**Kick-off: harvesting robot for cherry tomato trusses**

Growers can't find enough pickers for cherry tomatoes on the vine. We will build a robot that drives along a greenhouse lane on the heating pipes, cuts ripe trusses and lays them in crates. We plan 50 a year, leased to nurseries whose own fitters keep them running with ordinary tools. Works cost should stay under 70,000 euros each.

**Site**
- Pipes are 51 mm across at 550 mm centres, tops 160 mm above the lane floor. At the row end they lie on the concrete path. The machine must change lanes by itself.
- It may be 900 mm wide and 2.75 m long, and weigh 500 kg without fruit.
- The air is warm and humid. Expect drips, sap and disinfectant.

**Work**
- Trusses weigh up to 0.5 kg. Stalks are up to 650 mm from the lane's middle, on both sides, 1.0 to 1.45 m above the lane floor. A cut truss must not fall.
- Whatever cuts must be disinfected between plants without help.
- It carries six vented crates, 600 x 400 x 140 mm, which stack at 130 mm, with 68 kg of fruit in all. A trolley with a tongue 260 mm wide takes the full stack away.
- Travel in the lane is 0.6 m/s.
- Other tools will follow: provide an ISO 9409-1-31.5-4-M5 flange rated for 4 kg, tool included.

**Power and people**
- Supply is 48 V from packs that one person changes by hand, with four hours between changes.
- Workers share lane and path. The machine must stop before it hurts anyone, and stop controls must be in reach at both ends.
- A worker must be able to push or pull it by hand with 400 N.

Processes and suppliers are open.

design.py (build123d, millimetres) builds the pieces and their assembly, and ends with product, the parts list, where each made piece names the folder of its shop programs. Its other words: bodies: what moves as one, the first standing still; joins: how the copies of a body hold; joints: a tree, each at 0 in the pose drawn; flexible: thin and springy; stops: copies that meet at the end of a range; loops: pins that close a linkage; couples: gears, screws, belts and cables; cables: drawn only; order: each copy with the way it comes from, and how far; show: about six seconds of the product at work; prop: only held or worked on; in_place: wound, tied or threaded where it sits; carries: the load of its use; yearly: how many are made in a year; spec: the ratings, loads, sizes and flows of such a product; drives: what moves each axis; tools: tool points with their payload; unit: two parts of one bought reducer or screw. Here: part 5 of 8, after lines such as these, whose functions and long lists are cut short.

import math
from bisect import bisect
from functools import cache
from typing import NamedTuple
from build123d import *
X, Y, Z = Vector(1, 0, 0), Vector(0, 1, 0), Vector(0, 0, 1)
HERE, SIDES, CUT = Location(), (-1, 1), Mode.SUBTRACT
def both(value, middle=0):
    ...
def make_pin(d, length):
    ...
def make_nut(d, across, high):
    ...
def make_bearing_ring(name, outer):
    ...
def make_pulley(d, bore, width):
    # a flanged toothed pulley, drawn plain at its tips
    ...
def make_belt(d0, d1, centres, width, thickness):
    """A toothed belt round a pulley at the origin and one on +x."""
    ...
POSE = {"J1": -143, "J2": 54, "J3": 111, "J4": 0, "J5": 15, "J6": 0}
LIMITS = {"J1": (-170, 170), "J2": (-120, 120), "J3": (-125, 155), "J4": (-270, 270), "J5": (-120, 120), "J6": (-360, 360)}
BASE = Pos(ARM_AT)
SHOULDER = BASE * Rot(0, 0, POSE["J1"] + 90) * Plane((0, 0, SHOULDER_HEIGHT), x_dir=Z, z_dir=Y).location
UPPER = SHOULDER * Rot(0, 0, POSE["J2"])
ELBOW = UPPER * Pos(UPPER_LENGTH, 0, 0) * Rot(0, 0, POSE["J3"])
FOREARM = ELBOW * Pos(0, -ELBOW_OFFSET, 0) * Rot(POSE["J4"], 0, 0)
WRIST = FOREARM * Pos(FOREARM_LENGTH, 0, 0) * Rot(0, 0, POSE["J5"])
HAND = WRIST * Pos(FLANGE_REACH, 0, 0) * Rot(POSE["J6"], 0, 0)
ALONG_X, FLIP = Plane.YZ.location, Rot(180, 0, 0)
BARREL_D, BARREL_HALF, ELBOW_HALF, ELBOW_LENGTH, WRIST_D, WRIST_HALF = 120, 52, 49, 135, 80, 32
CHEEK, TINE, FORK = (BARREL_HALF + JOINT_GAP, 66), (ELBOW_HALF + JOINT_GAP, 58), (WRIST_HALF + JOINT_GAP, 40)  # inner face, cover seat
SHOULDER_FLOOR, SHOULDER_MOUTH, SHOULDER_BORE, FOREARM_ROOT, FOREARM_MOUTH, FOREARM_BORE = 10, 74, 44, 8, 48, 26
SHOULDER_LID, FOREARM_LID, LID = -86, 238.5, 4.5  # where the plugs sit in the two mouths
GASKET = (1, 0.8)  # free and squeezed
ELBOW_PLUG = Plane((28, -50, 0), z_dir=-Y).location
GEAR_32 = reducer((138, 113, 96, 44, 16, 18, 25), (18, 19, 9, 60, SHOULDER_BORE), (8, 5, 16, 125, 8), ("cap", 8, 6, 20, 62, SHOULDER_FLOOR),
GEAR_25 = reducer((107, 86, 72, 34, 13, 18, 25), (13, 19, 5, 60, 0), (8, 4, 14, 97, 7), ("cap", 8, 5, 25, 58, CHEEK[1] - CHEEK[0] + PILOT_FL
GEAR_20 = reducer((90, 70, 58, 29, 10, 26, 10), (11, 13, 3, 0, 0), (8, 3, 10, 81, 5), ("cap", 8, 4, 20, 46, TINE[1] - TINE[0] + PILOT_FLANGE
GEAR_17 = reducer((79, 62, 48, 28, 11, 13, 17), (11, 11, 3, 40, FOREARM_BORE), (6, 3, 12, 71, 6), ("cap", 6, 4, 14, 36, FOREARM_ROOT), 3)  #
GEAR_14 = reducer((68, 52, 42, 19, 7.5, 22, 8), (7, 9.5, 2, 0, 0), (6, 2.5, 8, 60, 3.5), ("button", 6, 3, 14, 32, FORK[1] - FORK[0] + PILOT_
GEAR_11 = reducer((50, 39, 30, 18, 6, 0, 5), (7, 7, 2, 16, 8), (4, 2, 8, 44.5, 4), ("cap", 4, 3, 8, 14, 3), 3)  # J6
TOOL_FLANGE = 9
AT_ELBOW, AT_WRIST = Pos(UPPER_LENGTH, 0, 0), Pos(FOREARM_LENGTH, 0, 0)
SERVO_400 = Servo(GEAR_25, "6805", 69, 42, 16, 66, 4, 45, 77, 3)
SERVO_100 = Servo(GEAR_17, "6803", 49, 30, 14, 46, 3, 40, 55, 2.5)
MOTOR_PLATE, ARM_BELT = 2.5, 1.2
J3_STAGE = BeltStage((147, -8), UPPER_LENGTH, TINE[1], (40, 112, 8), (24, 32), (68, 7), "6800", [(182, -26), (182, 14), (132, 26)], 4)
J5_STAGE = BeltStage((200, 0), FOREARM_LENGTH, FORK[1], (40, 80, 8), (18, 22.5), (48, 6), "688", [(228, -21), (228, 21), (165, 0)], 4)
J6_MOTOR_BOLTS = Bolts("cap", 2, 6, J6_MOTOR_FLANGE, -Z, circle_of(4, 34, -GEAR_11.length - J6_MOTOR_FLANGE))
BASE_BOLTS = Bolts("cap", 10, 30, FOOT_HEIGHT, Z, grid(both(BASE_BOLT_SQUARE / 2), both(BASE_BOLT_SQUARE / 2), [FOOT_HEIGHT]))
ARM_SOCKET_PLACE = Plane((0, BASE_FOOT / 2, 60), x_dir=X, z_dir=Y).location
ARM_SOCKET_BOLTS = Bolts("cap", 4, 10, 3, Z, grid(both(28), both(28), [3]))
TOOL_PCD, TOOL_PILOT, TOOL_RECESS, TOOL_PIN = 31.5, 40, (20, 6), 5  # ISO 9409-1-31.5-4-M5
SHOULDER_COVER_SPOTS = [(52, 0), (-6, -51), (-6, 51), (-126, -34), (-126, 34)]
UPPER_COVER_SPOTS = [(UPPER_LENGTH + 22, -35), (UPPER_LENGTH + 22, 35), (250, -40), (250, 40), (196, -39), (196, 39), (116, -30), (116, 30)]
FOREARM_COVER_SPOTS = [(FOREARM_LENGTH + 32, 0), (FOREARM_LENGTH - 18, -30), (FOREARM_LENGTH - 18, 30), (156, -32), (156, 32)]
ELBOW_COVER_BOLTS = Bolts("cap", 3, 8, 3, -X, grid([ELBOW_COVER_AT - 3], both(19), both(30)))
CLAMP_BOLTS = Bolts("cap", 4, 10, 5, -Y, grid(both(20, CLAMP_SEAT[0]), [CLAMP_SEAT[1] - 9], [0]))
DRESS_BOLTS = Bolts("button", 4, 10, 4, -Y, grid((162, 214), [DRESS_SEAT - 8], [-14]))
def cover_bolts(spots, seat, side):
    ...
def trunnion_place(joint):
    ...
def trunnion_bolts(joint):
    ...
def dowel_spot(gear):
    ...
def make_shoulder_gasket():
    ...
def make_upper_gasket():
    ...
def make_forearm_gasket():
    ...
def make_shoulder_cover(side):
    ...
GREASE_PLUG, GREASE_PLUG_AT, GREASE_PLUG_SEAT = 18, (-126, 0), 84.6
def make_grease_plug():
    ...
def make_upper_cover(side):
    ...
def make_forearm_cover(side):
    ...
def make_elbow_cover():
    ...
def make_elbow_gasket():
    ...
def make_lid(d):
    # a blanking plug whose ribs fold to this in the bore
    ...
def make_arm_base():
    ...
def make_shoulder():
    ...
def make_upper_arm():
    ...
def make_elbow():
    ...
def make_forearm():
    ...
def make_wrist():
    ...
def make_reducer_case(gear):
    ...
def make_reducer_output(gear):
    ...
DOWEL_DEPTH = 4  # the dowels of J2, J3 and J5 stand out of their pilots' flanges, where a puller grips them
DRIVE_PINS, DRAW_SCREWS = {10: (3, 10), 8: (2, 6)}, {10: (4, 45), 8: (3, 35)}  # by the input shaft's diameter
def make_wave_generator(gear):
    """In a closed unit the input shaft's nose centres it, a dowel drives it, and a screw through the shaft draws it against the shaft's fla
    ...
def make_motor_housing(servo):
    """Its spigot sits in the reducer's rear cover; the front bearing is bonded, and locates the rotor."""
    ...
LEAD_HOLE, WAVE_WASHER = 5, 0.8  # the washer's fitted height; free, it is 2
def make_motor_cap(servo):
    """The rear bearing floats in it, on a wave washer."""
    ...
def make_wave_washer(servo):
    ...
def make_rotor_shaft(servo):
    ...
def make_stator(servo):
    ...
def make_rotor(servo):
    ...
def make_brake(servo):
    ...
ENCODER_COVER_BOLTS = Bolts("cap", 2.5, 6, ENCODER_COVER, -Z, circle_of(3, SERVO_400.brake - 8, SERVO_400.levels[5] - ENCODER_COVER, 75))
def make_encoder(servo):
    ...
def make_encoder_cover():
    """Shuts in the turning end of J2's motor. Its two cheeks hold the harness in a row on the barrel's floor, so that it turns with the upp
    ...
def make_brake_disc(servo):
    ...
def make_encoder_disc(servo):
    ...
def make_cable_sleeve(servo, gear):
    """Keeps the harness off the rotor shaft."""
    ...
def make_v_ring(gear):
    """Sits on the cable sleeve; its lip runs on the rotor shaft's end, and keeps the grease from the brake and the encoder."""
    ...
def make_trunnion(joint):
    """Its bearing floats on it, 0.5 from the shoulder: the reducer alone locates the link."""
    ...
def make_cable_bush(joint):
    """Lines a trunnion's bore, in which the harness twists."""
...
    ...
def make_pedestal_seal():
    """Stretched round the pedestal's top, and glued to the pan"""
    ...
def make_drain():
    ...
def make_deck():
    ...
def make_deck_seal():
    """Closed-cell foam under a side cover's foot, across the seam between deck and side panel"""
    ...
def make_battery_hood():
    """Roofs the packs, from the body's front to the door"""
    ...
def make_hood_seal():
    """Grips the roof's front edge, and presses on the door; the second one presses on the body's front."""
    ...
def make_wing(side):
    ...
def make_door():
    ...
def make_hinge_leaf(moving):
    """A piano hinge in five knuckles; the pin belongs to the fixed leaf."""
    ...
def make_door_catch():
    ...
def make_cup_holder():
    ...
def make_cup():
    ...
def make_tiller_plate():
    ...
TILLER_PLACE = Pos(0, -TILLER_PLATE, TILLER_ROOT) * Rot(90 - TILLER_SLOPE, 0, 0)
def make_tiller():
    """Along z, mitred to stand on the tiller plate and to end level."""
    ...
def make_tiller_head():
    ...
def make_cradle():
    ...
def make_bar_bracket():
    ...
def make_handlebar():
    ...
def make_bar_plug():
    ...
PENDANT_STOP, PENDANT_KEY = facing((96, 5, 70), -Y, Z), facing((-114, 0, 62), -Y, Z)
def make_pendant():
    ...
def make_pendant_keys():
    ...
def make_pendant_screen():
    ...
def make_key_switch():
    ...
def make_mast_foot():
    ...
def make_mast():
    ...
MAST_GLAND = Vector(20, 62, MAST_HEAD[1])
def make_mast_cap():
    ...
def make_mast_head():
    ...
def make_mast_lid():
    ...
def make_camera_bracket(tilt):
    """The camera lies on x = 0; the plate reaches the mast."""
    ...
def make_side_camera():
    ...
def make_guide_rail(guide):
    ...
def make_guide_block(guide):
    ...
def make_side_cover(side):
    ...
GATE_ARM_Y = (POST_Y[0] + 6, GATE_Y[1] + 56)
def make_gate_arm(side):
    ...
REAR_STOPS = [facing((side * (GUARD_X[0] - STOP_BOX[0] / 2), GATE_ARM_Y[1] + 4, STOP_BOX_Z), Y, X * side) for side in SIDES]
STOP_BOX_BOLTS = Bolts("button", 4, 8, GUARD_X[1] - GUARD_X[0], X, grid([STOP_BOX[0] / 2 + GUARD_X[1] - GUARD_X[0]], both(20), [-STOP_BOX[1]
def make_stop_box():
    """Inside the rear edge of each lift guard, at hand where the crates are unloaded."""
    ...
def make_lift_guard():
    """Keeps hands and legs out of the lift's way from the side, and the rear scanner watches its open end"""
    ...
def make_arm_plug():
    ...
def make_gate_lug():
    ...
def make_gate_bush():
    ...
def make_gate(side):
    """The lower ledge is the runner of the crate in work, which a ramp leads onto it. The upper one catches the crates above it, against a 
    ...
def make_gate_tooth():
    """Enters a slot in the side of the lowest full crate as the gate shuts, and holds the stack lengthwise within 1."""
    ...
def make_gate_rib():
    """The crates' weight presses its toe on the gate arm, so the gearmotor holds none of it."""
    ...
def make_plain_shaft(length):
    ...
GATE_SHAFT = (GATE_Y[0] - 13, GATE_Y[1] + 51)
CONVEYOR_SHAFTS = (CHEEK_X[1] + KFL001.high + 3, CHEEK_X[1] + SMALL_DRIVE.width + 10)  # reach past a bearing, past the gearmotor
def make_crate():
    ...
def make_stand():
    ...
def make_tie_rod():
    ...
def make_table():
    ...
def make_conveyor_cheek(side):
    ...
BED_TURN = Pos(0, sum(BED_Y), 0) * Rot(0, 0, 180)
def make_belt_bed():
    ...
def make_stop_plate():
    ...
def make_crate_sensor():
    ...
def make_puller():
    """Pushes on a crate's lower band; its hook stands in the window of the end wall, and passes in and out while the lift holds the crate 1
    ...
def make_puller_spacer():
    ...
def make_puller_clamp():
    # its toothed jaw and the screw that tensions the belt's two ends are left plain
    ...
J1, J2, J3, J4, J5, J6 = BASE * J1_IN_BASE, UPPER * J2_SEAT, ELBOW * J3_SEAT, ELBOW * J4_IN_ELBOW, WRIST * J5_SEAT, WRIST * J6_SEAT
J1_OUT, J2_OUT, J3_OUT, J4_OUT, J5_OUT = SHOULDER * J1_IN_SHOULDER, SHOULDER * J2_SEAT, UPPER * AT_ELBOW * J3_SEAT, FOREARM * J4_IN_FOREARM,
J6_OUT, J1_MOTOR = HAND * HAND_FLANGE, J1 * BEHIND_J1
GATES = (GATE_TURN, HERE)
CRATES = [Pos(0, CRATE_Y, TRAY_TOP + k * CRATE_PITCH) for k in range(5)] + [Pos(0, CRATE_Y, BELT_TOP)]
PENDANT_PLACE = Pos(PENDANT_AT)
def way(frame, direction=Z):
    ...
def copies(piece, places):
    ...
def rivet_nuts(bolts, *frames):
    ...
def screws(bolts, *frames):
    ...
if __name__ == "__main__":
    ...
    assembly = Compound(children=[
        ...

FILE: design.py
        MAIN_SWITCH * make_main_switch(),  # Main switch-1
        *screws(MAIN_SWITCH_BOLTS, MAIN_SWITCH),  # Button screw M4x10
        HERE * make_upper_front(),  # Upper front-1
        HERE * make_front_lip(),  # Front lip-1
        *screws(FRONT_BOLTS),  # Button screw M6x16
        HERE * make_tiller_plate(),  # Tiller plate-1
        TILLER_PLACE * make_tiller(),  # Tiller-1
        HERE * make_tiller_head(),  # Tiller head-1
        *screws(TILLER_BOLTS),  # Button screw M8x60
        *copies(make_sleeve(*TILLER_SLEEVE), [place * Pos(0, 0, -TILLER_BOLTS.grip) * FLIP for place in TILLER_BOLTS.places()]),  # Sleeve 12x37
        *copies(make_nut(8, 13, 6.8), [place * Pos(0, 0, -TILLER_BOLTS.grip) * FLIP for place in TILLER_BOLTS.places()]),  # Nut M8
        HERE * make_pan(),  # Arm pan-1
        *screws(PAN_BOLTS),  # Button screw M5x12
        Pos(*PAN_WAY, PAN_Z) * make_cable_entry(SMALL_GROMMET),  # Cable entry 24-1
        HERE * make_pedestal_seal(),  # Pedestal seal-1
        Pos(*DRAIN_AT, PAN_Z) * make_drain(),  # Drain-1
        HERE * make_deck(),  # Deck-1
        *screws(LIP_BOLTS),  # Button screw M4x10
        *copies(make_nut(4, 7, 3.2), [place * Pos(0, 0, -LIP_BOLTS.grip) * FLIP for place in LIP_BOLTS.places()]),  # Nut M4
        *copies(make_cable_entry(GROMMET), [Pos(*at, DECK_TOP) for at in DECK_WAYS]),  # Cable entry 36
        *rivet_nuts(COVER_BOLTS),  # Rivet nut M4
        *rivet_nuts(mirrored(COVER_BOLTS)),  # Rivet nut M4
        *copies(make_deck_seal(), [Pos(0, 0, 2 * DECK_TOP + DECK_SEAL[0]) * Rot(0, 180, 0), HERE]),  # Deck seal
        *copies(make_sleeve(*SEAL_SLEEVE), [place * Pos(0, 0, -SHEET) for bolts in (mirrored(COVER_BOLTS), COVER_BOLTS) for place in bolts.places()]),  # Sleeve 8x2
        HERE * make_stand(),  # Conveyor stand-1
        *copies(make_tie_rod(), [Pos(0, y, TIE_Z) * ALONG_X for y in TIE_Y]),  # Tie rod
        *screws(TIE_BOLTS),  # Cap screw M6x16
        STAND_TURN * make_stand(),  # Conveyor stand-2
        *screws(TIE_BOLTS, STAND_TURN),  # Cap screw M6x16
        *screws(STAND_FOOT_BOLTS, HERE, STAND_TURN),  # Button screw M6x20
        HERE * make_table(),  # Conveyor table-1
        *screws(TABLE_BOLTS, HERE, STAND_TURN),  # Button screw M4x8
        *copies(make_grommet(SMALL_GROMMET), [Pos(x, TABLE_WAY[1], TABLE_Z[1]) for x in both(TABLE_WAY[0])]),  # Grommet 24
        PULLER_RAIL * make_guide_rail(PULLER_GUIDE),  # Puller rail-1
        PULLER_RAIL * make_guide_block(PULLER_GUIDE),  # Puller block-1
        *screws(PULLER_GUIDE.bolts, PULLER_RAIL),  # Cap screw M3x10
        HERE * make_conveyor_cheek(-1),  # Conveyor cheek left-1
        HERE * make_conveyor_cheek(1),  # Conveyor cheek right-1
        *screws(CHEEK_BOLTS),  # Button screw M4x8
        *rivet_nuts(KFL001.bolts, CONVEYOR_BEARINGS[0], CONVEYOR_BEARINGS[1], CONVEYOR_BEARINGS[2]),  # Rivet nut M6
        *copies(make_belt_bed(), [BED_TURN, HERE]),  # Belt bed
        *screws(BED_BOLTS[0]),  # Button screw M5x16
        *screws(BED_BOLTS[1]),  # Button screw M5x16
        Pos(-CONVEYOR_SHAFTS[0], CONVEYOR_Y[0], CONVEYOR_Z) * ALONG_X * make_plain_shaft(sum(CONVEYOR_SHAFTS)),  # Conveyor drive shaft-1
        *copies(make_pulley(CONVEYOR_PULLEY, CONVEYOR_SHAFT, CONVEYOR_BELT[0]), [Pos(x, CONVEYOR_Y[0], CONVEYOR_Z) * ALONG_X for x in both(CONVEYOR_X)]),  # Conveyor pulley
        Pos(-CONVEYOR_SHAFTS[0], CONVEYOR_Y[1], CONVEYOR_Z) * ALONG_X * make_plain_shaft(2 * CONVEYOR_SHAFTS[0]),  # Conveyor return shaft-1
        *copies(make_pulley(CONVEYOR_PULLEY, CONVEYOR_SHAFT, CONVEYOR_BELT[0]), [Pos(x, CONVEYOR_Y[1], CONVEYOR_Z) * ALONG_X for x in both(CONVEYOR_X)]),  # Conveyor pulley
        *copies(make_bearing_housing(KFL001), CONVEYOR_BEARINGS),  # Conveyor bearing housing
        *copies(make_bearing_insert(KFL001), CONVEYOR_BEARINGS),  # Conveyor bearing insert
        *screws(KFL001.bolts, CONVEYOR_BEARINGS[0], CONVEYOR_BEARINGS[1], CONVEYOR_BEARINGS[2]),  # Cap screw M6x18
        CONVEYOR_DRIVE * make_gearmotor(SMALL_DRIVE),  # Conveyor gearmotor-1
        CONVEYOR_DRIVE * make_gearmotor_output(SMALL_DRIVE),  # Conveyor gearmotor output-1
        *screws(SMALL_DRIVE.bolts, CONVEYOR_DRIVE),  # Cap screw M3x35
        *copies(make_belt(CONVEYOR_PULLEY, CONVEYOR_PULLEY, CONVEYOR_Y[1] - CONVEYOR_Y[0], *CONVEYOR_BELT), [facing((x, CONVEYOR_Y[0], CONVEYOR_Z), X, Y) for x in both(CONVEYOR_X)]),  # Conveyor belt
        HERE * make_puller_spacer(),  # Puller spacer-1
        HERE * make_puller(),  # Puller-1
        *screws(PULLER_BOLTS, Pos(0, 0, WASHERS[3][2])),  # Cap screw M3x55
        *copies(make_washer(3), PULLER_BOLTS.places()),  # Washer M3
        *copies(make_puller_clamp(), [PULLER_TURN, HERE]),  # Puller clamp
        *screws(PULLER_CLAMP_BOLTS, PULLER_TURN, HERE),  # Button screw M4x10
        HERE * make_stop_plate(),  # Stop plate-1
        *rivet_nuts(STOP_BOLTS[0]),  # Rivet nut M4
        *rivet_nuts(STOP_BOLTS[1]),  # Rivet nut M4
        *screws(STOP_BOLTS[0]),  # Button screw M4x12
        *screws(STOP_BOLTS[1]),  # Button screw M4x12
        HERE * make_crate_sensor(),  # Crate sensor-1
        *screws(SENSOR_BOLTS),  # Cap screw M3x16
        HERE * make_gate_arm(-1),  # Gate arm left-1
        *rivet_nuts(LUG_BOLTS, GATE_LUGS[0], GATE_LUGS[1]),  # Rivet nut M5
        *copies(make_arm_plug(), [Pos(-(POST_X[1] + GATE_ARM[0] / 2), y, GATE_AT[1]) * turn for y, turn in zip(GATE_ARM_Y, (FLIP, HERE))]),  # Arm plug
        *copies(make_sleeve(*ARM_SLEEVE), [place * Pos(0, 0, -SHEET) for place in GATE_ARM_BOLTS[0].places()]),  # Sleeve 10x22
        HERE * make_side_cover(-1),  # Side cover left-1
        *screws(GATE_ARM_BOLTS[0]),  # Button screw M6x35
        *screws(mirrored(COVER_BOLTS)),  # Button screw M4x12
        Pos(-GATE_AT[0], GATE_SHAFT[0], GATE_AT[1]) * Rot(-90, 0, 0) * make_plain_shaft(GATE_SHAFT[1] - GATE_SHAFT[0]),  # Gate shaft-1
        *copies(make_gate_rib(), [GATES[0] * Pos(0, y, 0) for y in both((GATE_Y[1] - GATE_Y[0]) / 2 - 0.5, sum(GATE_Y) / 2)]),  # Gate rib
        HERE * make_gate(-1),  # Gate left-1
        Pos(0, 2 * (CRATE_Y + CRATE_SLOTS[3]), 0) * Rot(0, 0, 180) * make_gate_tooth(),  # Gate tooth-1
        GATE_LUGS[0] * make_gate_lug(),  # Gate lug-1
        GATE_LUGS[0] * make_gate_bush(),  # Gate bush-1
        GATE_LUGS[1] * make_gate_lug(),  # Gate lug-2
        GATE_LUGS[1] * make_gate_bush(),  # Gate bush-2
        *screws(LUG_BOLTS, GATE_LUGS[0], GATE_LUGS[1]),  # Button screw M5x14
        GATE_DRIVES[0] * make_gearmotor(SMALL_DRIVE),  # Gate gearmotor-1
        GATE_DRIVES[0] * make_gearmotor_output(SMALL_DRIVE),  # Gate gearmotor output-1
        *screws(SMALL_DRIVE.bolts, GATE_DRIVES[0]),  # Cap screw M3x35
        HERE * make_gate_arm(1),  # Gate arm right-1
        *rivet_nuts(LUG_BOLTS, GATE_LUGS[2], GATE_LUGS[3]),  # Rivet nut M5
        *copies(make_arm_plug(), [Pos((POST_X[1] + GATE_ARM[0] / 2), y, GATE_AT[1]) * turn for y, turn in zip(GATE_ARM_Y, (FLIP, HERE))]),  # Arm plug
        *copies(make_sleeve(*ARM_SLEEVE), [place * Pos(0, 0, -SHEET) for place in GATE_ARM_BOLTS[1].places()]),  # Sleeve 10x22
        HERE * make_side_cover(1),  # Side cover right-1
        *screws(GATE_ARM_BOLTS[1]),  # Button screw M6x35
        *screws(COVER_BOLTS),  # Button screw M4x12
        Pos(GATE_AT[0], GATE_SHAFT[0], GATE_AT[1]) * Rot(-90, 0, 0) * make_plain_shaft(GATE_SHAFT[1] - GATE_SHAFT[0]),  # Gate shaft-2
        *copies(make_gate_rib(), [GATES[1] * Pos(0, y, 0) for y in both((GATE_Y[1] - GATE_Y[0]) / 2 - 0.5, sum(GATE_Y) / 2)]),  # Gate rib
        HERE * make_gate(1),  # Gate right-1
        HERE * make_gate_tooth(),  # Gate tooth-2
        GATE_LUGS[2] * make_gate_lug(),  # Gate lug-3
        GATE_LUGS[2] * make_gate_bush(),  # Gate bush-3
        GATE_LUGS[3] * make_gate_lug(),  # Gate lug-4
        GATE_LUGS[3] * make_gate_bush(),  # Gate bush-4
        *screws(LUG_BOLTS, GATE_LUGS[2], GATE_LUGS[3]),  # Button screw M5x14
        GATE_DRIVES[1] * make_gearmotor(SMALL_DRIVE),  # Gate gearmotor-2
        GATE_DRIVES[1] * make_gearmotor_output(SMALL_DRIVE),  # Gate gearmotor output-2
        *screws(SMALL_DRIVE.bolts, GATE_DRIVES[1]),  # Cap screw M3x35
        HERE * make_cup_holder(),  # Cup holder-1
        Pos(*CUP_AT, 0) * make_cup(),  # Disinfectant cup-1
        *screws(CUP_BOLTS),  # Button screw M5x14
        BASE * ARM_SOCKET_PLACE * make_arm_socket(),  # Arm connector-1
        BASE * ARM_SOCKET_PLACE * make_cable_plug(),  # Arm cable plug-1
        *screws(ARM_SOCKET_BOLTS, BASE * ARM_SOCKET_PLACE),  # Cap screw M4x10
        BASE * make_arm_base(),  # Arm base-1
        J1_MOTOR * make_motor_housing(SERVO_400),  # Motor housing 400 W-1
        J1_MOTOR * Pos(0, 0, SERVO_400.levels[1]) * make_bearing_ring("6805", False),  # Bearing 6805 inner ring-1
        J1_MOTOR * Pos(0, 0, SERVO_400.levels[1]) * make_bearing_ring("6805", True),  # Bearing 6805 outer ring-1
        J1_MOTOR * make_stator(SERVO_400),  # Stator 400 W-1
        J1_MOTOR * make_rotor_shaft(SERVO_400),  # Rotor shaft 400 W-1
        J1_MOTOR * make_rotor(SERVO_400),  # Rotor 400 W-1
        J1_MOTOR * make_motor_cap(SERVO_400),  # Motor cap 400 W-1
        J1_MOTOR * make_wave_washer(SERVO_400),  # Wave washer 6805-1
        J1_MOTOR * Pos(0, 0, SERVO_400.levels[3] + 2 + WAVE_WASHER) * make_bearing_ring("6805", False),  # Bearing 6805 inner ring-2
        J1_MOTOR * Pos(0, 0, SERVO_400.levels[3] + 2 + WAVE_WASHER) * make_bearing_ring("6805", True),  # Bearing 6805 outer ring-2
        J1 * make_reducer_case(GEAR_32),  # Reducer 32 case-1
        J1_OUT * make_reducer_output(GEAR_32),  # Reducer 32 output-1
        J1 * make_wave_generator(GEAR_32),  # Wave generator 32-1
        *screws(SERVO_400.ties, J1_MOTOR),  # Cap screw M4x45
        J1_MOTOR * make_brake(SERVO_400),  # Brake 400 W-1
        J1_MOTOR * make_brake_disc(SERVO_400),  # Brake disc 400 W-1
        J1_MOTOR * make_encoder(SERVO_400),  # Encoder 400 W-1
        J1_MOTOR * make_encoder_disc(SERVO_400),  # Encoder disc 400 W-1
        *screws(SERVO_400.brake_bolts, J1_MOTOR),  # Cap screw M3x18
        J1_OUT * make_cable_sleeve(SERVO_400, GEAR_32),  # Cable sleeve 400 W-1
        J1_OUT * make_v_ring(GEAR_32),  # V-ring 18-1
        *screws(GEAR_32.fixing, J1),  # Cap screw M5x16
        SHOULDER * make_shoulder(),  # Shoulder-1
        J1_OUT * Pos(dowel_spot(GEAR_32) - Z * DOWEL_DEPTH) * make_pin(5, 14),  # Dowel 5x14-1
        *screws(GEAR_32.drive, J1_OUT),  # Cap screw M6x20
        SHOULDER * Pos(SHOULDER_LID, 0, 0) * ALONG_X * make_lid(SHOULDER_MOUTH),  # Blanking plug 74-1
        UPPER * make_upper_arm(),  # Upper arm-1
        UPPER * Pos(0, 0, -BARREL_HALF) * make_bearing_ring("6808", False),  # Bearing 6808 inner ring-1
        UPPER * Pos(0, 0, -BARREL_HALF) * make_bearing_ring("6808", True),  # Bearing 6808 outer ring-1
        J2 * make_motor_housing(SERVO_400),  # Motor housing 400 W-2
        J2 * Pos(0, 0, SERVO_400.levels[1]) * make_bearing_ring("6805", False),  # Bearing 6805 inner ring-3
        J2 * Pos(0, 0, SERVO_400.levels[1]) * make_bearing_ring("6805", True),  # Bearing 6805 outer ring-3
        J2 * make_stator(SERVO_400),  # Stator 400 W-2
        J2 * make_rotor_shaft(SERVO_400),  # Rotor shaft 400 W-2
        J2 * make_rotor(SERVO_400),  # Rotor 400 W-2
        J2 * make_motor_cap(SERVO_400),  # Motor cap 400 W-2
        J2 * make_wave_washer(SERVO_400),  # Wave washer 6805-2
        J2 * Pos(0, 0, SERVO_400.levels[3] + 2 + WAVE_WASHER) * make_bearing_ring("6805", False),  # Bearing 6805 inner ring-4
        J2 * Pos(0, 0, SERVO_400.levels[3] + 2 + WAVE_WASHER) * make_bearing_ring("6805", True),  # Bearing 6805 outer ring-4
        J2 * make_reducer_case(GEAR_25),  # Reducer 25 case-1
        J2_OUT * make_reducer_output(GEAR_25),  # Reducer 25 output-1
        J2 * make_wave_generator(GEAR_25),  # Wave generator 25-1
        *screws(SERVO_400.ties, J2),  # Cap screw M4x45
        J2 * make_brake(SERVO_400),  # Brake 400 W-2
        J2 * make_brake_disc(SERVO_400),  # Brake disc 400 W-2
        J2 * make_encoder(SERVO_400),  # Encoder 400 W-2
        J2 * make_encoder_disc(SERVO_400),  # Encoder disc 400 W-2
        *screws(SERVO_400.brake_bolts, J2),  # Cap screw M3x18
        J2 * make_encoder_cover(),  # Encoder cover-1
        *screws(ENCODER_COVER_BOLTS, J2),  # Cap screw M2.5x6
        *screws(GEAR_25.fixing, J2),  # Cap screw M4x14
        J2_OUT * make_pilot(GEAR_25),  # J2 pilot-1
        J2 * Pos(0, 0, GEAR_25.wave - GEAR_25.length - LID) * make_lid(GEAR_25.bore + 1),  # Blanking plug 19-1
        J2_OUT * Pos(dowel_spot(GEAR_25) - Z * DOWEL_DEPTH) * make_pin(4, 28),  # Dowel 4x28-1
        *screws(GEAR_25.drive, J2_OUT),  # Cap screw M5x25
        SHOULDER * trunnion_place("J2") * make_trunnion("J2"),  # J2 trunnion-1
        *screws(trunnion_bolts("J2"), SHOULDER * trunnion_place("J2")),  # Cap screw M4x10
        SHOULDER * trunnion_place("J2") * make_cable_bush("J2"),  # J2 cable bush-1
        ELBOW * make_elbow(),  # Elbow-1
        ELBOW * Pos(0, 0, -ELBOW_HALF) * make_bearing_ring("6805", False),  # Bearing 6805 inner ring-5
        ELBOW * Pos(0, 0, -ELBOW_HALF) * make_bearing_ring("6805", True),  # Bearing 6805 outer ring-5
        J3 * make_reducer_case(GEAR_20),  # Reducer 20 case-1
        J3_OUT * make_reducer_output(GEAR_20),  # Reducer 20 output-1
        J3_OUT * make_wave_generator(GEAR_20),  # Wave generator 20-1
        *screws(GEAR_20.fixing, J3),  # Cap screw M3x10
        J4 * make_motor_housing(SERVO_100),  # Motor housing 100 W-1
        J4 * Pos(0, 0, SERVO_100.levels[1]) * make_bearing_ring("6803", False),  # Bearing 6803 inner ring-1
        J4 * Pos(0, 0, SERVO_100.levels[1]) * make_bearing_ring("6803", True),  # Bearing 6803 outer ring-1
        J4 * make_stator(SERVO_100),  # Stator 100 W-1
        J4 * make_rotor_shaft(SERVO_100),  # Rotor shaft 100 W-1
        J4 * make_rotor(SERVO_100),  # Rotor 100 W-1
        J4 * make_motor_cap(SERVO_100),  # Motor cap 100 W-1
        J4 * make_wave_washer(SERVO_100),  # Wave washer 6803-1
        J4 * Pos(0, 0, SERVO_100.levels[3] + 2 + WAVE_WASHER) * make_bearing_ring("6803", False),  # Bearing 6803 inner ring-2
        J4 * Pos(0, 0, SERVO_100.levels[3] + 2 + WAVE_WASHER) * make_bearing_ring("6803", True),  # Bearing 6803 outer ring-2

        J4 * make_reducer_case(GEAR_17),  # Reducer 17 case-1
        J4_OUT * make_reducer_output(GEAR_17),  # Reducer 17 output-1
        J4 * make_wave_generator(GEAR_17),  # Wave generator 17-1
        *screws(SERVO_100.ties, J4),  # Cap screw M3x40
        J4 * make_brake(SERVO_100),  # Brake 100 W-1
        J4 * make_brake_disc(SERVO_100),  # Brake disc 100 W-1
        J4 * make_encoder(SERVO_100),  # Encoder 100 W-1
        J4 * make_encoder_disc(SERVO_100),  # Encoder disc 100 W-1
        *screws(SERVO_100.brake_bolts, J4),  # Cap screw M2.5x18
        J4_OUT * make_cable_sleeve(SERVO_100, GEAR_17),  # Cable sleeve 100 W-1
        J4_OUT * make_v_ring(GEAR_17),  # V-ring 13-1
        *screws(GEAR_17.fixing, J4),  # Cap screw M3x12
        ELBOW * make_elbow_cover(),  # Elbow cover-1
        *screws(ELBOW_COVER_BOLTS, ELBOW),  # Cap screw M3x8
        ELBOW * make_elbow_gasket(),  # Elbow gasket-1
        ELBOW * ELBOW_PLUG * make_grease_plug(),  # Service plug-1
        J3_OUT * Pos(dowel_spot(GEAR_20) - Z * DOWEL_DEPTH) * make_pin(3, 20),  # Dowel 3x20-1
        *screws(GEAR_20.drive, J3_OUT),  # Cap screw M4x20
        UPPER * AT_ELBOW * trunnion_place("J3") * make_trunnion("J3"),  # J3 trunnion-1
        *screws(trunnion_bolts("J3"), UPPER * AT_ELBOW * trunnion_place("J3")),  # Cap screw M4x10
        UPPER * AT_ELBOW * trunnion_place("J3") * make_cable_bush("J3"),  # J3 cable bush-1
        *copies(make_bearing_ring("6800", False), [J3_OUT * place for place in input_bearings(GEAR_20, J3_STAGE)]),  # Bearing 6800 inner ring
        *copies(make_bearing_ring("6800", True), [J3_OUT * place for place in input_bearings(GEAR_20, J3_STAGE)]),  # Bearing 6800 outer ring
        J3_OUT * make_input_shaft(GEAR_20, J3_STAGE, TINE[0]),  # J3 input shaft-1
        J3_OUT * make_pilot(GEAR_20, J3_STAGE.bearing),  # J3 input housing-1
        J3_OUT * drive_pin_place(GEAR_20) * make_pin(*DRIVE_PINS[GEAR_20.shaft]),  # Dowel 3x10-1
        *screws(draw_screw(GEAR_20, J3_STAGE, TINE[0]), J3_OUT),  # Button screw M4x45
        UPPER * make_servo_motor(J3_STAGE),  # J3 motor-1
        UPPER * Pos(*J3_STAGE.at, J3_STAGE.seat) * make_flatted_shaft(J3_STAGE),  # J3 motor shaft-1
        UPPER * make_motor_plate(J3_STAGE),  # J3 motor plate-1
        *screws(J3_STAGE.motor_bolts, UPPER),  # Button screw M4x8
        *screws(J3_STAGE.plate_bolts, UPPER),  # Button screw M4x8
        UPPER * J3_STAGE.pulley_places[0] * make_arm_pulley(J3_STAGE.pulleys[0], J3_STAGE.motor[2], J3_STAGE.belt[1]),  # J3 motor pulley-1
        UPPER * J3_STAGE.pulley_places[0] * set_screw_place(J3_STAGE.motor[2]) * make_set_screw(),  # Set screw M3x4-1
        UPPER * J3_STAGE.pulley_places[1] * make_arm_pulley(J3_STAGE.pulleys[1], GEAR_20.shaft, J3_STAGE.belt[1]),  # J3 input pulley-1
        UPPER * J3_STAGE.pulley_places[1] * set_screw_place(GEAR_20.shaft) * make_set_screw(),  # Set screw M3x4-2
        UPPER * J3_STAGE.belt_place * make_belt(*J3_STAGE.pulleys, J3_STAGE.centres, J3_STAGE.belt[1], ARM_BELT),  # J3 belt-1
        FOREARM * make_forearm(),  # Forearm-1
        J4_OUT * Pos(dowel_spot(GEAR_17) - Z * DOWEL_DEPTH) * make_pin(3, 12),  # Dowel 3x12-1
        *screws(GEAR_17.drive, J4_OUT),  # Cap screw M4x14
        FOREARM * Pos(FOREARM_LID, 0, 0) * ALONG_X * make_lid(FOREARM_MOUTH),  # Blanking plug 48-1
        WRIST * make_wrist(),  # Wrist-1
        WRIST * Pos(0, 0, -WRIST_HALF) * make_bearing_ring("6802", False),  # Bearing 6802 inner ring-1
        WRIST * Pos(0, 0, -WRIST_HALF) * make_bearing_ring("6802", True),  # Bearing 6802 outer ring-1
        J5 * make_reducer_case(GEAR_14),  # Reducer 14 case-1
        J5_OUT * make_reducer_output(GEAR_14),  # Reducer 14 output-1
        J5_OUT * make_wave_generator(GEAR_14),  # Wave generator 14-1
        *screws(GEAR_14.fixing, J5),  # Cap screw M2.5x8
        J6 * make_reducer_case(GEAR_11),  # Reducer 11 case-1
        J6_OUT * make_reducer_output(GEAR_11),  # Reducer 11 output-1
        J6 * make_wave_generator(GEAR_11),  # Wave generator 11-1
        J6 * make_wrist_motor(),  # J6 motor-1
        J6 * Pos(0, 0, -GEAR_11.length) * make_motor_shaft(GEAR_11.shaft, GEAR_11.wave),  # J6 motor shaft-1
        *screws(J6_MOTOR_BOLTS, J6),  # Cap screw M2x6
        *screws(GEAR_11.fixing, J6),  # Cap screw M2x8
        J6_OUT * make_tool_flange(),  # Tool flange-1
        J6_OUT * Pos(dowel_spot(GEAR_11) - Z * DOWEL_DEPTH) * make_pin(3, 8),  # Dowel 3x8-1
        *screws(GEAR_11.drive, J6_OUT),  # Cap screw M3x8
        J5_OUT * Pos(dowel_spot(GEAR_14) - Z * DOWEL_DEPTH) * make_pin(3, 20),  # Dowel 3x20-2
        *screws(GEAR_14.drive, J5_OUT),  # Button screw M3x14
        FOREARM * AT_WRIST * trunnion_place("J5") * make_trunnion("J5"),  # J5 trunnion-1
        *screws(trunnion_bolts("J5"), FOREARM * AT_WRIST * trunnion_place("J5")),  # Cap screw M3x8
        FOREARM * AT_WRIST * trunnion_place("J5") * make_cable_bush("J5"),  # J5 cable bush-1
        *copies(make_bearing_ring("688", False), [J5_OUT * place for place in input_bearings(GEAR_14, J5_STAGE)]),  # Bearing 688 inner ring
        *copies(make_bearing_ring("688", True), [J5_OUT * place for place in input_bearings(GEAR_14, J5_STAGE)]),  # Bearing 688 outer ring
        J5_OUT * make_input_shaft(GEAR_14, J5_STAGE, FORK[0]),  # J5 input shaft-1
        J5_OUT * make_pilot(GEAR_14, J5_STAGE.bearing),  # J5 input housing-1
        J5_OUT * drive_pin_place(GEAR_14) * make_pin(*DRIVE_PINS[GEAR_14.shaft]),  # Dowel 2x6-1
        *screws(draw_screw(GEAR_14, J5_STAGE, FORK[0]), J5_OUT),  # Button screw M3x35
        FOREARM * make_servo_motor(J5_STAGE),  # J5 motor-1
        FOREARM * Pos(*J5_STAGE.at, J5_STAGE.seat) * make_flatted_shaft(J5_STAGE),  # J5 motor shaft-1
        FOREARM * make_motor_plate(J5_STAGE),  # J5 motor plate-1
        *screws(J5_STAGE.motor_bolts, FOREARM),  # Button screw M4x8
        *screws(J5_STAGE.plate_bolts, FOREARM),  # Button screw M4x8
        FOREARM * J5_STAGE.pulley_places[0] * make_arm_pulley(J5_STAGE.pulleys[0], J5_STAGE.motor[2], J5_STAGE.belt[1]),  # J5 motor pulley-1
        FOREARM * J5_STAGE.pulley_places[0] * set_screw_place(J5_STAGE.motor[2]) * make_set_screw(),  # Set screw M3x4-3
        FOREARM * J5_STAGE.pulley_places[1] * make_arm_pulley(J5_STAGE.pulleys[1], GEAR_14.shaft, J5_STAGE.belt[1]),  # J5 input pulley-1
        FOREARM * J5_STAGE.pulley_places[1] * set_screw_place(GEAR_14.shaft) * make_set_screw(),  # Set screw M3x4-4
        FOREARM * J5_STAGE.belt_place * make_belt(*J5_STAGE.pulleys, J5_STAGE.centres, J5_STAGE.belt[1], ARM_BELT),  # J5 belt-1
        SHOULDER * make_shoulder_cover(1),  # Shoulder cover drive side-1
        *copies(make_shoulder_gasket(), [SHOULDER, SHOULDER * Pos(0, 0, -2 * CHEEK[1] - GASKET[0])]),  # Shoulder gasket
        *screws(cover_bolts(SHOULDER_COVER_SPOTS, CHEEK[1], 1), SHOULDER),  # Cap screw M3x12
        SHOULDER * Pos(*GREASE_PLUG_AT, GREASE_PLUG_SEAT) * make_grease_plug(),  # Service plug-2
        SHOULDER * make_shoulder_cover(-1),  # Shoulder cover cable side-1
        *screws(cover_bolts(SHOULDER_COVER_SPOTS, CHEEK[1], -1), SHOULDER),  # Cap screw M3x12
        SHOULDER * Pos(*GREASE_PLUG_AT, -GREASE_PLUG_SEAT) * FLIP * make_grease_plug(),  # Service plug-3
        UPPER * make_upper_cover(1),  # Upper arm cover belt side-1
        *copies(make_upper_gasket(), [UPPER, UPPER * Pos(0, 0, -2 * TINE[1] - GASKET[0])]),  # Upper arm gasket
        *screws(cover_bolts(UPPER_COVER_SPOTS, TINE[1], 1), UPPER),  # Cap screw M3x12
        UPPER * make_upper_cover(-1),  # Upper arm cover cable side-1
        *screws(cover_bolts(UPPER_COVER_SPOTS, TINE[1], -1), UPPER),  # Cap screw M3x12
        FOREARM * make_forearm_cover(1),  # Forearm cover belt side-1
        *copies(make_forearm_gasket(), [FOREARM, FOREARM * Pos(0, 0, -2 * FORK[1] - GASKET[0])]),  # Forearm gasket
        *screws(cover_bolts(FOREARM_COVER_SPOTS, FORK[1], 1), FOREARM),  # Cap screw M3x12
        FOREARM * make_forearm_cover(-1),  # Forearm cover cable side-1
        *screws(cover_bolts(FOREARM_COVER_SPOTS, FORK[1], -1), FOREARM),  # Cap screw M3x12
        UPPER * make_conduit_clamp(),  # Conduit clamp-1
        *screws(CLAMP_BOLTS, UPPER),  # Cap screw M4x10
        FOREARM * make_dress_plate(),  # Dress plate-1
        FOREARM * Pos(DRESS_GLAND) * make_conduit_gland(),  # Conduit gland-1
        FOREARM * Pos(DRESS_GLAND - Z * SHEET) * FLIP * make_nut(GLAND_THREAD, 24, 4),  # Gland nut-1
        FOREARM * make_hand_plug(),  # Hand connector-1
        *screws(DRESS_BOLTS, FOREARM),  # Button screw M4x10
        J6_OUT * Pos(TOOL_PCD / 2, 0, TOOL_FLANGE - 7) * make_pin(TOOL_PIN, 12),  # Dowel 5x12-1
        HAND * make_hand_frame(),  # Hand frame-1
        *screws(TOOL_BOLTS, J6_OUT),  # Cap screw M5x14
        HAND * make_push_rod_case(),  # Push rod actuator-1
        HAND * make_push_rod(),  # Push rod-1
        HAND * make_hand_floor(),  # Hand floor-1
        HAND * make_nose(),  # Nose-1
        *screws(NOSE_BOLTS, HAND),  # Cap screw M3x25
        HAND * make_blade_carrier(),  # Blade carrier-1
        HAND * BLADES[0] * make_blade(),  # Blade-1
        HAND * BLADES[0] * Pos(0, 0, BLADE) * make_grip_pad(),  # Grip pad-1
        *copies(make_sleeve(*PAD_SLEEVE), [HAND * BLADES[0] * place * Pos(0, 0, -PAD_PLATE) for place in PAD_BOLTS[0].places()]),  # Sleeve 5x5
        HAND * BLADES[0] * Pos(0, 0, BLADE + PAD_SLEEVE[2]) * make_pad_plate(),  # Pad plate-1
        *screws(PAD_BOLTS[0], HAND * BLADES[0]),  # Button screw M3x10
        HAND * BLADES[1] * make_blade(),  # Blade-2
        HAND * LINKS[1] * make_blade_link(),  # Blade link-1
        HAND * BLADES[1] * Pos(-BLADE_TAIL[0], -BLADE_TAIL[1], -BLADE - 0.2) * FLIP * make_shoulder_screw(4, BLADE + 0.2, 3, BLADE),  # Link screw-1
        HAND * BLADES[1] * Pos(0, 0, -BLADE) * make_pad_spacer(),  # Pad spacer-1
        HAND * BLADES[1] * Pos(0, 0, -BLADE - PAD) * make_grip_pad(),  # Grip pad-2
        *copies(make_sleeve(*PAD_SLEEVE), [HAND * BLADES[1] * place * Pos(0, 0, -PAD_PLATE) for place in PAD_BOLTS[1].places()]),  # Sleeve 5x5
        HAND * BLADES[1] * Pos(0, 0, -BLADE - PAD_SLEEVE[2] - PAD_PLATE) * make_pad_plate(),  # Pad plate-2
        *screws(PAD_BOLTS[1], HAND * BLADES[1]),  # Button screw M3x14
        HAND * LINKS[0] * make_blade_link(),  # Blade link-2
        HAND * BLADES[0] * Pos(-BLADE_TAIL[0], -BLADE_TAIL[1], -BLADE - 0.2) * FLIP * make_shoulder_screw(4, BLADE + 0.2, 3, BLADE),  # Link screw-2
        HAND * facing((PIVOT_X, CARRIER_Y - 2 * BLADE - 0.05, 0), -Y, X) * make_shoulder_screw(5, 2 * BLADE + 0.05, 4, 4),  # Pivot screw-1
        *screws(CARRIER_BOLTS, HAND),  # Button screw M3x14
        HAND * facing(ROD_EYE.spots[0] + Y * (2 * BLADE + 0.1), Y, X) * make_shoulder_screw(4, 2 * BLADE + 0.1, 3, 5),  # Rod screw-1
        *screws(HAND_FLOOR_BOLTS, HAND),  # Button screw M3x8
        *copies(make_hand_side(), [HAND * Pos(0, 0, -2 * HAND_HALF - HAND_SKIN), HAND]),  # Hand side
        *screws(HAND_SIDE_BOLTS[0], HAND),  # Button screw M3x6
        *screws(HAND_SIDE_BOLTS[1], HAND),  # Button screw M3x6
        HAND * make_hand_bracket(),  # Hand bracket-1
        *screws(HAND_BRACKET_BOLTS, HAND),  # Button screw M3x8
        HAND * make_hand_camera(),  # Hand camera-1
        *screws(HAND_CAMERA_BOLTS, HAND),  # Button screw M3x6
        HAND * make_lamp_hood(),  # Lamp hood-1
        HAND * LAMP_BOARD_PLACE * make_lamp_board(),  # Lamp board-1
        *screws(LAMP_BOLTS, HAND),  # Button screw M3x10
        HAND * make_lamp_window(),  # Lamp window-1
        *screws(BASE_BOLTS, BASE),  # Cap screw M10x30
        HERE * make_mast_foot(),  # Mast foot-1
        HERE * make_mast(),  # Mast-1
        HERE * make_mast_cap(),  # Mast cap-1
        HERE * make_mast_head(),  # Mast head-1
        *rivet_nuts(BRACKET_BOLTS[30], HERE, MAST_TURN),  # Rivet nut M4
        *rivet_nuts(BRACKET_BOLTS[0], HERE, MAST_TURN),  # Rivet nut M4
        Pos(MAST_GLAND) * make_conduit_gland(),  # Conduit gland-2
        Pos(MAST_GLAND.X, MAST_GLAND.Y, MAST_TOP) * FLIP * make_nut(GLAND_THREAD, 24, 4),  # Gland nut-2
        LANE_CAMERA * make_side_camera(),  # Depth camera-1
        *screws(CAMERA_BOLTS, LANE_CAMERA),  # Button screw M3x5
        *screws(MAST_BOLTS),  # Cap screw M6x20
        CAMERA_PLACES[30] * make_camera_bracket(30),  # Upper camera bracket-1
        CAMERA_PLACES[30] * make_side_camera(),  # Depth camera-2
        *screws(CAMERA_BOLTS, CAMERA_PLACES[30]),  # Button screw M3x5
        MAST_TURN * CAMERA_PLACES[30] * make_camera_bracket(30),  # Upper camera bracket-2
        MAST_TURN * CAMERA_PLACES[30] * make_side_camera(),  # Depth camera-3
        *screws(CAMERA_BOLTS, MAST_TURN * CAMERA_PLACES[30]),  # Button screw M3x5
        *screws(BRACKET_BOLTS[30], HERE, MAST_TURN),  # Button screw M4x12
        CAMERA_PLACES[0] * make_camera_bracket(0),  # Lower camera bracket-1
        CAMERA_PLACES[0] * make_side_camera(),  # Depth camera-4
        *screws(CAMERA_BOLTS, CAMERA_PLACES[0]),  # Button screw M3x5
        MAST_TURN * CAMERA_PLACES[0] * make_camera_bracket(0),  # Lower camera bracket-2
        MAST_TURN * CAMERA_PLACES[0] * make_side_camera(),  # Depth camera-5
        *screws(CAMERA_BOLTS, MAST_TURN * CAMERA_PLACES[0]),  # Button screw M3x5
        *screws(BRACKET_BOLTS[0], HERE, MAST_TURN),  # Button screw M4x12
        HERE * make_mast_lid(),  # Mast lid-1
        *screws(MAST_LID_BOLTS[0]),  # Button screw M3x5
        *screws(MAST_LID_BOLTS[1]),  # Button screw M3x5
        *copies(make_door_catch(), [HERE, Pos(-2 * CATCH_BOLTS.spots[0].X, 0, 0)]),  # Door catch
        *screws(CATCH_BOLTS),  # Cap screw M4x10
        *screws(mirrored(CATCH_BOLTS)),  # Cap screw M4x10
        *copies(make_battery(), [Pos(x, 0, 0) for x in both(BATTERY_X)]),  # Battery
        HERE * make_bumper(),  # Bumper-1
        *rivet_nuts(SILL_BOLTS[1]),  # Rivet nut M5
        *rivet_nuts(SILL_BOLTS[0]),  # Rivet nut M5
        HERE * make_lane_lamp(1),  # Lane lamp right-1
        LENS * make_lamp_lens(),  # Lamp lens-1
        *screws(LEG_BOLTS, HERE),  # Button screw M4x10
        HERE * make_safety_edge(),  # Safety edge-1
        *screws(BUMPER_BOLTS, HERE),  # Button screw M6x16
        HERE * make_skirt_end(),  # Skirt end-1
        HERE * make_hinge_leaf(0),  # Hinge fixed leaf-1
        HERE * make_hinge_leaf(1),  # Hinge moving leaf-1
        HERE * make_door(),  # Battery door-1
        DOOR_LAMPS[0] * make_button(),  # Green lamp-1
        DOOR_LAMPS[1] * make_button(),  # Yellow button-1
        DOOR_LAMPS[0] * BEHIND_PANEL * make_nut(PUSH_BUTTON, 25, 5),  # Button nut-1
        DOOR_LAMPS[1] * BEHIND_PANEL * make_nut(PUSH_BUTTON, 25, 5),  # Button nut-2
        STOP_BUTTON * make_button_body(40),  # Stop button body-1
        STOP_BUTTON * make_mushroom(),  # Stop button head-1
        CORNER_LAMPS[0] * make_button(),  # Yellow button-2
        CORNER_LAMPS[1] * make_button(),  # Green lamp-2
        STOP_BUTTON * BEHIND_PANEL * make_nut(PUSH_BUTTON, 25, 5),  # Button nut-3
        CORNER_LAMPS[0] * BEHIND_PANEL * make_nut(PUSH_BUTTON, 25, 5),  # Button nut-4
        CORNER_LAMPS[1] * BEHIND_PANEL * make_nut(PUSH_BUTTON, 25, 5),  # Button nut-5
        *screws(SKIRT_END_BOLTS, HERE),  # Button screw M4x6
        REAR * make_bumper(),  # Bumper-2
        *rivet_nuts(SILL_BOLTS[1], REAR),  # Rivet nut M5
        *rivet_nuts(SILL_BOLTS[0], REAR),  # Rivet nut M5
        REAR * make_lane_lamp(1),  # Lane lamp right-2
        REAR * LENS * make_lamp_lens(),  # Lamp lens-2
        *screws(LEG_BOLTS, REAR),  # Button screw M4x10
        REAR * make_safety_edge(),  # Safety edge-2
        *screws(BUMPER_BOLTS, REAR),  # Button screw M6x16
        HALF_TURN * make_skirt_end(),  # Skirt end-2
        HALF_TURN * STOP_BUTTON * make_button_body(40),  # Stop button body-2
        HALF_TURN * STOP_BUTTON * make_mushroom(),  # Stop button head-2
        HALF_TURN * CORNER_LAMPS[0] * make_button(),  # Yellow button-3
        HALF_TURN * CORNER_LAMPS[1] * make_button(),  # Green lamp-3
        HALF_TURN * STOP_BUTTON * BEHIND_PANEL * make_nut(PUSH_BUTTON, 25, 5),  # Button nut-6
        HALF_TURN * CORNER_LAMPS[0] * BEHIND_PANEL * make_nut(PUSH_BUTTON, 25, 5),  # Button nut-7
        HALF_TURN * CORNER_LAMPS[1] * BEHIND_PANEL * make_nut(PUSH_BUTTON, 25, 5),  # Button nut-8
        *copies(make_button(), [end * RESET_BUTTON for end in ENDS]),  # Black button
        *copies(make_nut(PUSH_BUTTON, 25, 5), [end * RESET_BUTTON * BEHIND_PANEL for end in ENDS]),  # Button nut
        *screws(SKIRT_END_BOLTS, HALF_TURN),  # Button screw M4x6
        HERE * make_sill(-1),  # Sill left-1
        HERE * make_sill(1),  # Sill right-1
        *screws(SILL_BOLTS[0], *BUMPERS),  # Button screw M5x12
        *screws(SILL_BOLTS[1], *BUMPERS),  # Button screw M5x12
        *screws(SILL_STAY_BOLTS[0]),  # Button screw M5x12
        *screws(SILL_STAY_BOLTS[1]),  # Button screw M5x12
        *copies(make_skirt_side(), ENDS),  # Skirt side
        *screws(SKIRT_SIDE_BOLTS, HERE, HALF_TURN),  # Button screw M4x6
        *rivet_nuts(GUARD_TOP_BOLTS[0]),  # Rivet nut M5
        *rivet_nuts(GUARD_TOP_BOLTS[1]),  # Rivet nut M5
        *copies(make_lift_guard(), [Pos(-sum(GUARD_X), 0, 0), HERE]),  # Lift guard
        *screws(GUARD_TOP_BOLTS[0]),  # Button screw M5x14
        *screws(GUARD_TOP_BOLTS[1]),  # Button screw M5x14
        *copies(make_sleeve(*GUARD_SLEEVE), [place * Pos(0, 0, GUARD_X[0] - GUARD_X[1]) for bolts in GUARD_FOOT_BOLTS for place in bolts.places()]),  # Sleeve 10x28
        *screws(GUARD_FOOT_BOLTS[0]),  # Button screw M5x40
        *screws(GUARD_FOOT_BOLTS[1]),  # Button screw M5x40
        *copies(make_stop_box(), REAR_STOPS),  # Stop box
        *copies(make_mushroom(), REAR_STOPS),  # Stop box button
        *screws(STOP_BOX_BOLTS, *REAR_STOPS),  # Button screw M4x8
        HERE * make_wing(-1),  # Wing left-1
        *screws(mirrored(WING_BOLTS)),  # Button screw M4x6
        HERE * make_wing(1),  # Wing right-1
        *screws(WING_BOLTS),  # Button screw M4x6
        HERE * make_battery_hood(),  # Battery hood-1
        *copies(make_hood_seal(), [HERE, Pos(0, sum(HOOD_Y), 0) * Rot(0, 0, 180)]),  # Hood seal
        *screws(BATTERY_HOOD_BOLTS),  # Button screw M4x6
        *screws(mirrored(BATTERY_HOOD_BOLTS)),  # Button screw M4x6
        PENDANT_PLACE * make_pendant(),  # Pendant-1
        PENDANT_PLACE * make_pendant_keys(),  # Pendant keypad-1
        PENDANT_PLACE * make_pendant_screen(),  # Pendant screen-1
        PENDANT_PLACE * PENDANT_STOP * make_mushroom(),  # Pendant stop button-1
        PENDANT_PLACE * PENDANT_KEY * make_key_switch(),  # Pendant key switch-1
        HERE * make_cradle(),  # Cradle-1
        *screws(PENDANT_BOLTS),  # Button screw M4x10
        HERE * make_handlebar(),  # Handlebar-1
        *copies(make_bar_plug(), [facing((side * (BAR_LENGTH / 2 - 6), *BAR_AT), X * side, Y) for side in SIDES]),  # Bar plug
        HERE * make_bar_bracket(),  # Bar bracket-1
        *screws(BAR_BOLTS),  # Cap screw M6x16
        *screws(HEAD_BOLTS),  # Cap screw M6x18
        *copies(make_crate(), CRATES),  # Crate
    ])


# ================================================================ the product
def each(*items):
    """Copies by name: "Name-2", or ("Name", first, last)."""
    return [name for item in items for name in ([item] if isinstance(item, str) else [f"{item[0]}-{k}" for k in range(item[1], item[2] + 1)])]


def put(direction, travel, *items):
    return {"put": each(*items), "from": direction, "travel": travel}


def joint(name, kind, on, moves, frame, axis=Z, **more):
    return {"name": name, "type": kind, "on": on, "moves": moves, "at": frame.position, "axis": way(frame, axis), **more}


def arm_axis(name, on, moves, frame, **first):
    """first: the angles, from upright, that other axes take before this one runs through its range."""
    return joint(name, "hinge", on, moves, frame, range=[limit - POSE[name] for limit in LIMITS[name]], after={other: angle - POSE[other] for other, angle in first.items()})


def reach(*angles):
    return {name: angle - POSE[name] for name, angle in zip(POSE, angles)}


FRAMES = {"shoulder": SHOULDER, "upper arm": UPPER, "elbow": ELBOW, "forearm": FOREARM, "wrist": WRIST, "hand": HAND}


def lead(d, *points, finish="black rubber"):
    """A cable through (x, y, z) on the cart, or (body, (x, y, z), heading) in that link's frame; without a heading it follows its neighbours."""
    points = [point if isinstance(point[0], str) else ("cart", point) for point in points]
    spots = [(FRAMES.get(point[0], HERE) * Pos(*point[1])).position for point in points]
    through = []
    for k, (body, _, *heading) in enumerate(points):
        smooth = sum((b - a).normalized() for a, b in zip(spots[max(k - 1, 0):k + 1], spots[max(k, 1):k + 2]))
        through.append([body, spots[k], (way(FRAMES.get(body, HERE), heading[0]) if heading else smooth).normalized()])
    return {"d": d, "finish": finish, "through": through}


def plug(unit, x):
    """The two points at which a lead leaves a unit's row of plugs."""
    at = Vector(unit.at[0] + x, unit.at[1] - unit.size[1] / 2 + 11, FLOOR + unit.size[2] + 10)
    return [("cart", tuple(at), Z), tuple(at + Z * 30)]


def into(unit, x):
    (body, at, _), above = plug(unit, x)
    return [above, (body, at, -Z)]


HARNESS = (5.3, 4.6)  # J1 to J3: four 0.5 mm2 ETFE cores of 1.4, a brake pair of 1.0 and a screened encoder line of 2.8; J4 to J6: the four are 0.25 mm2, of 1.1
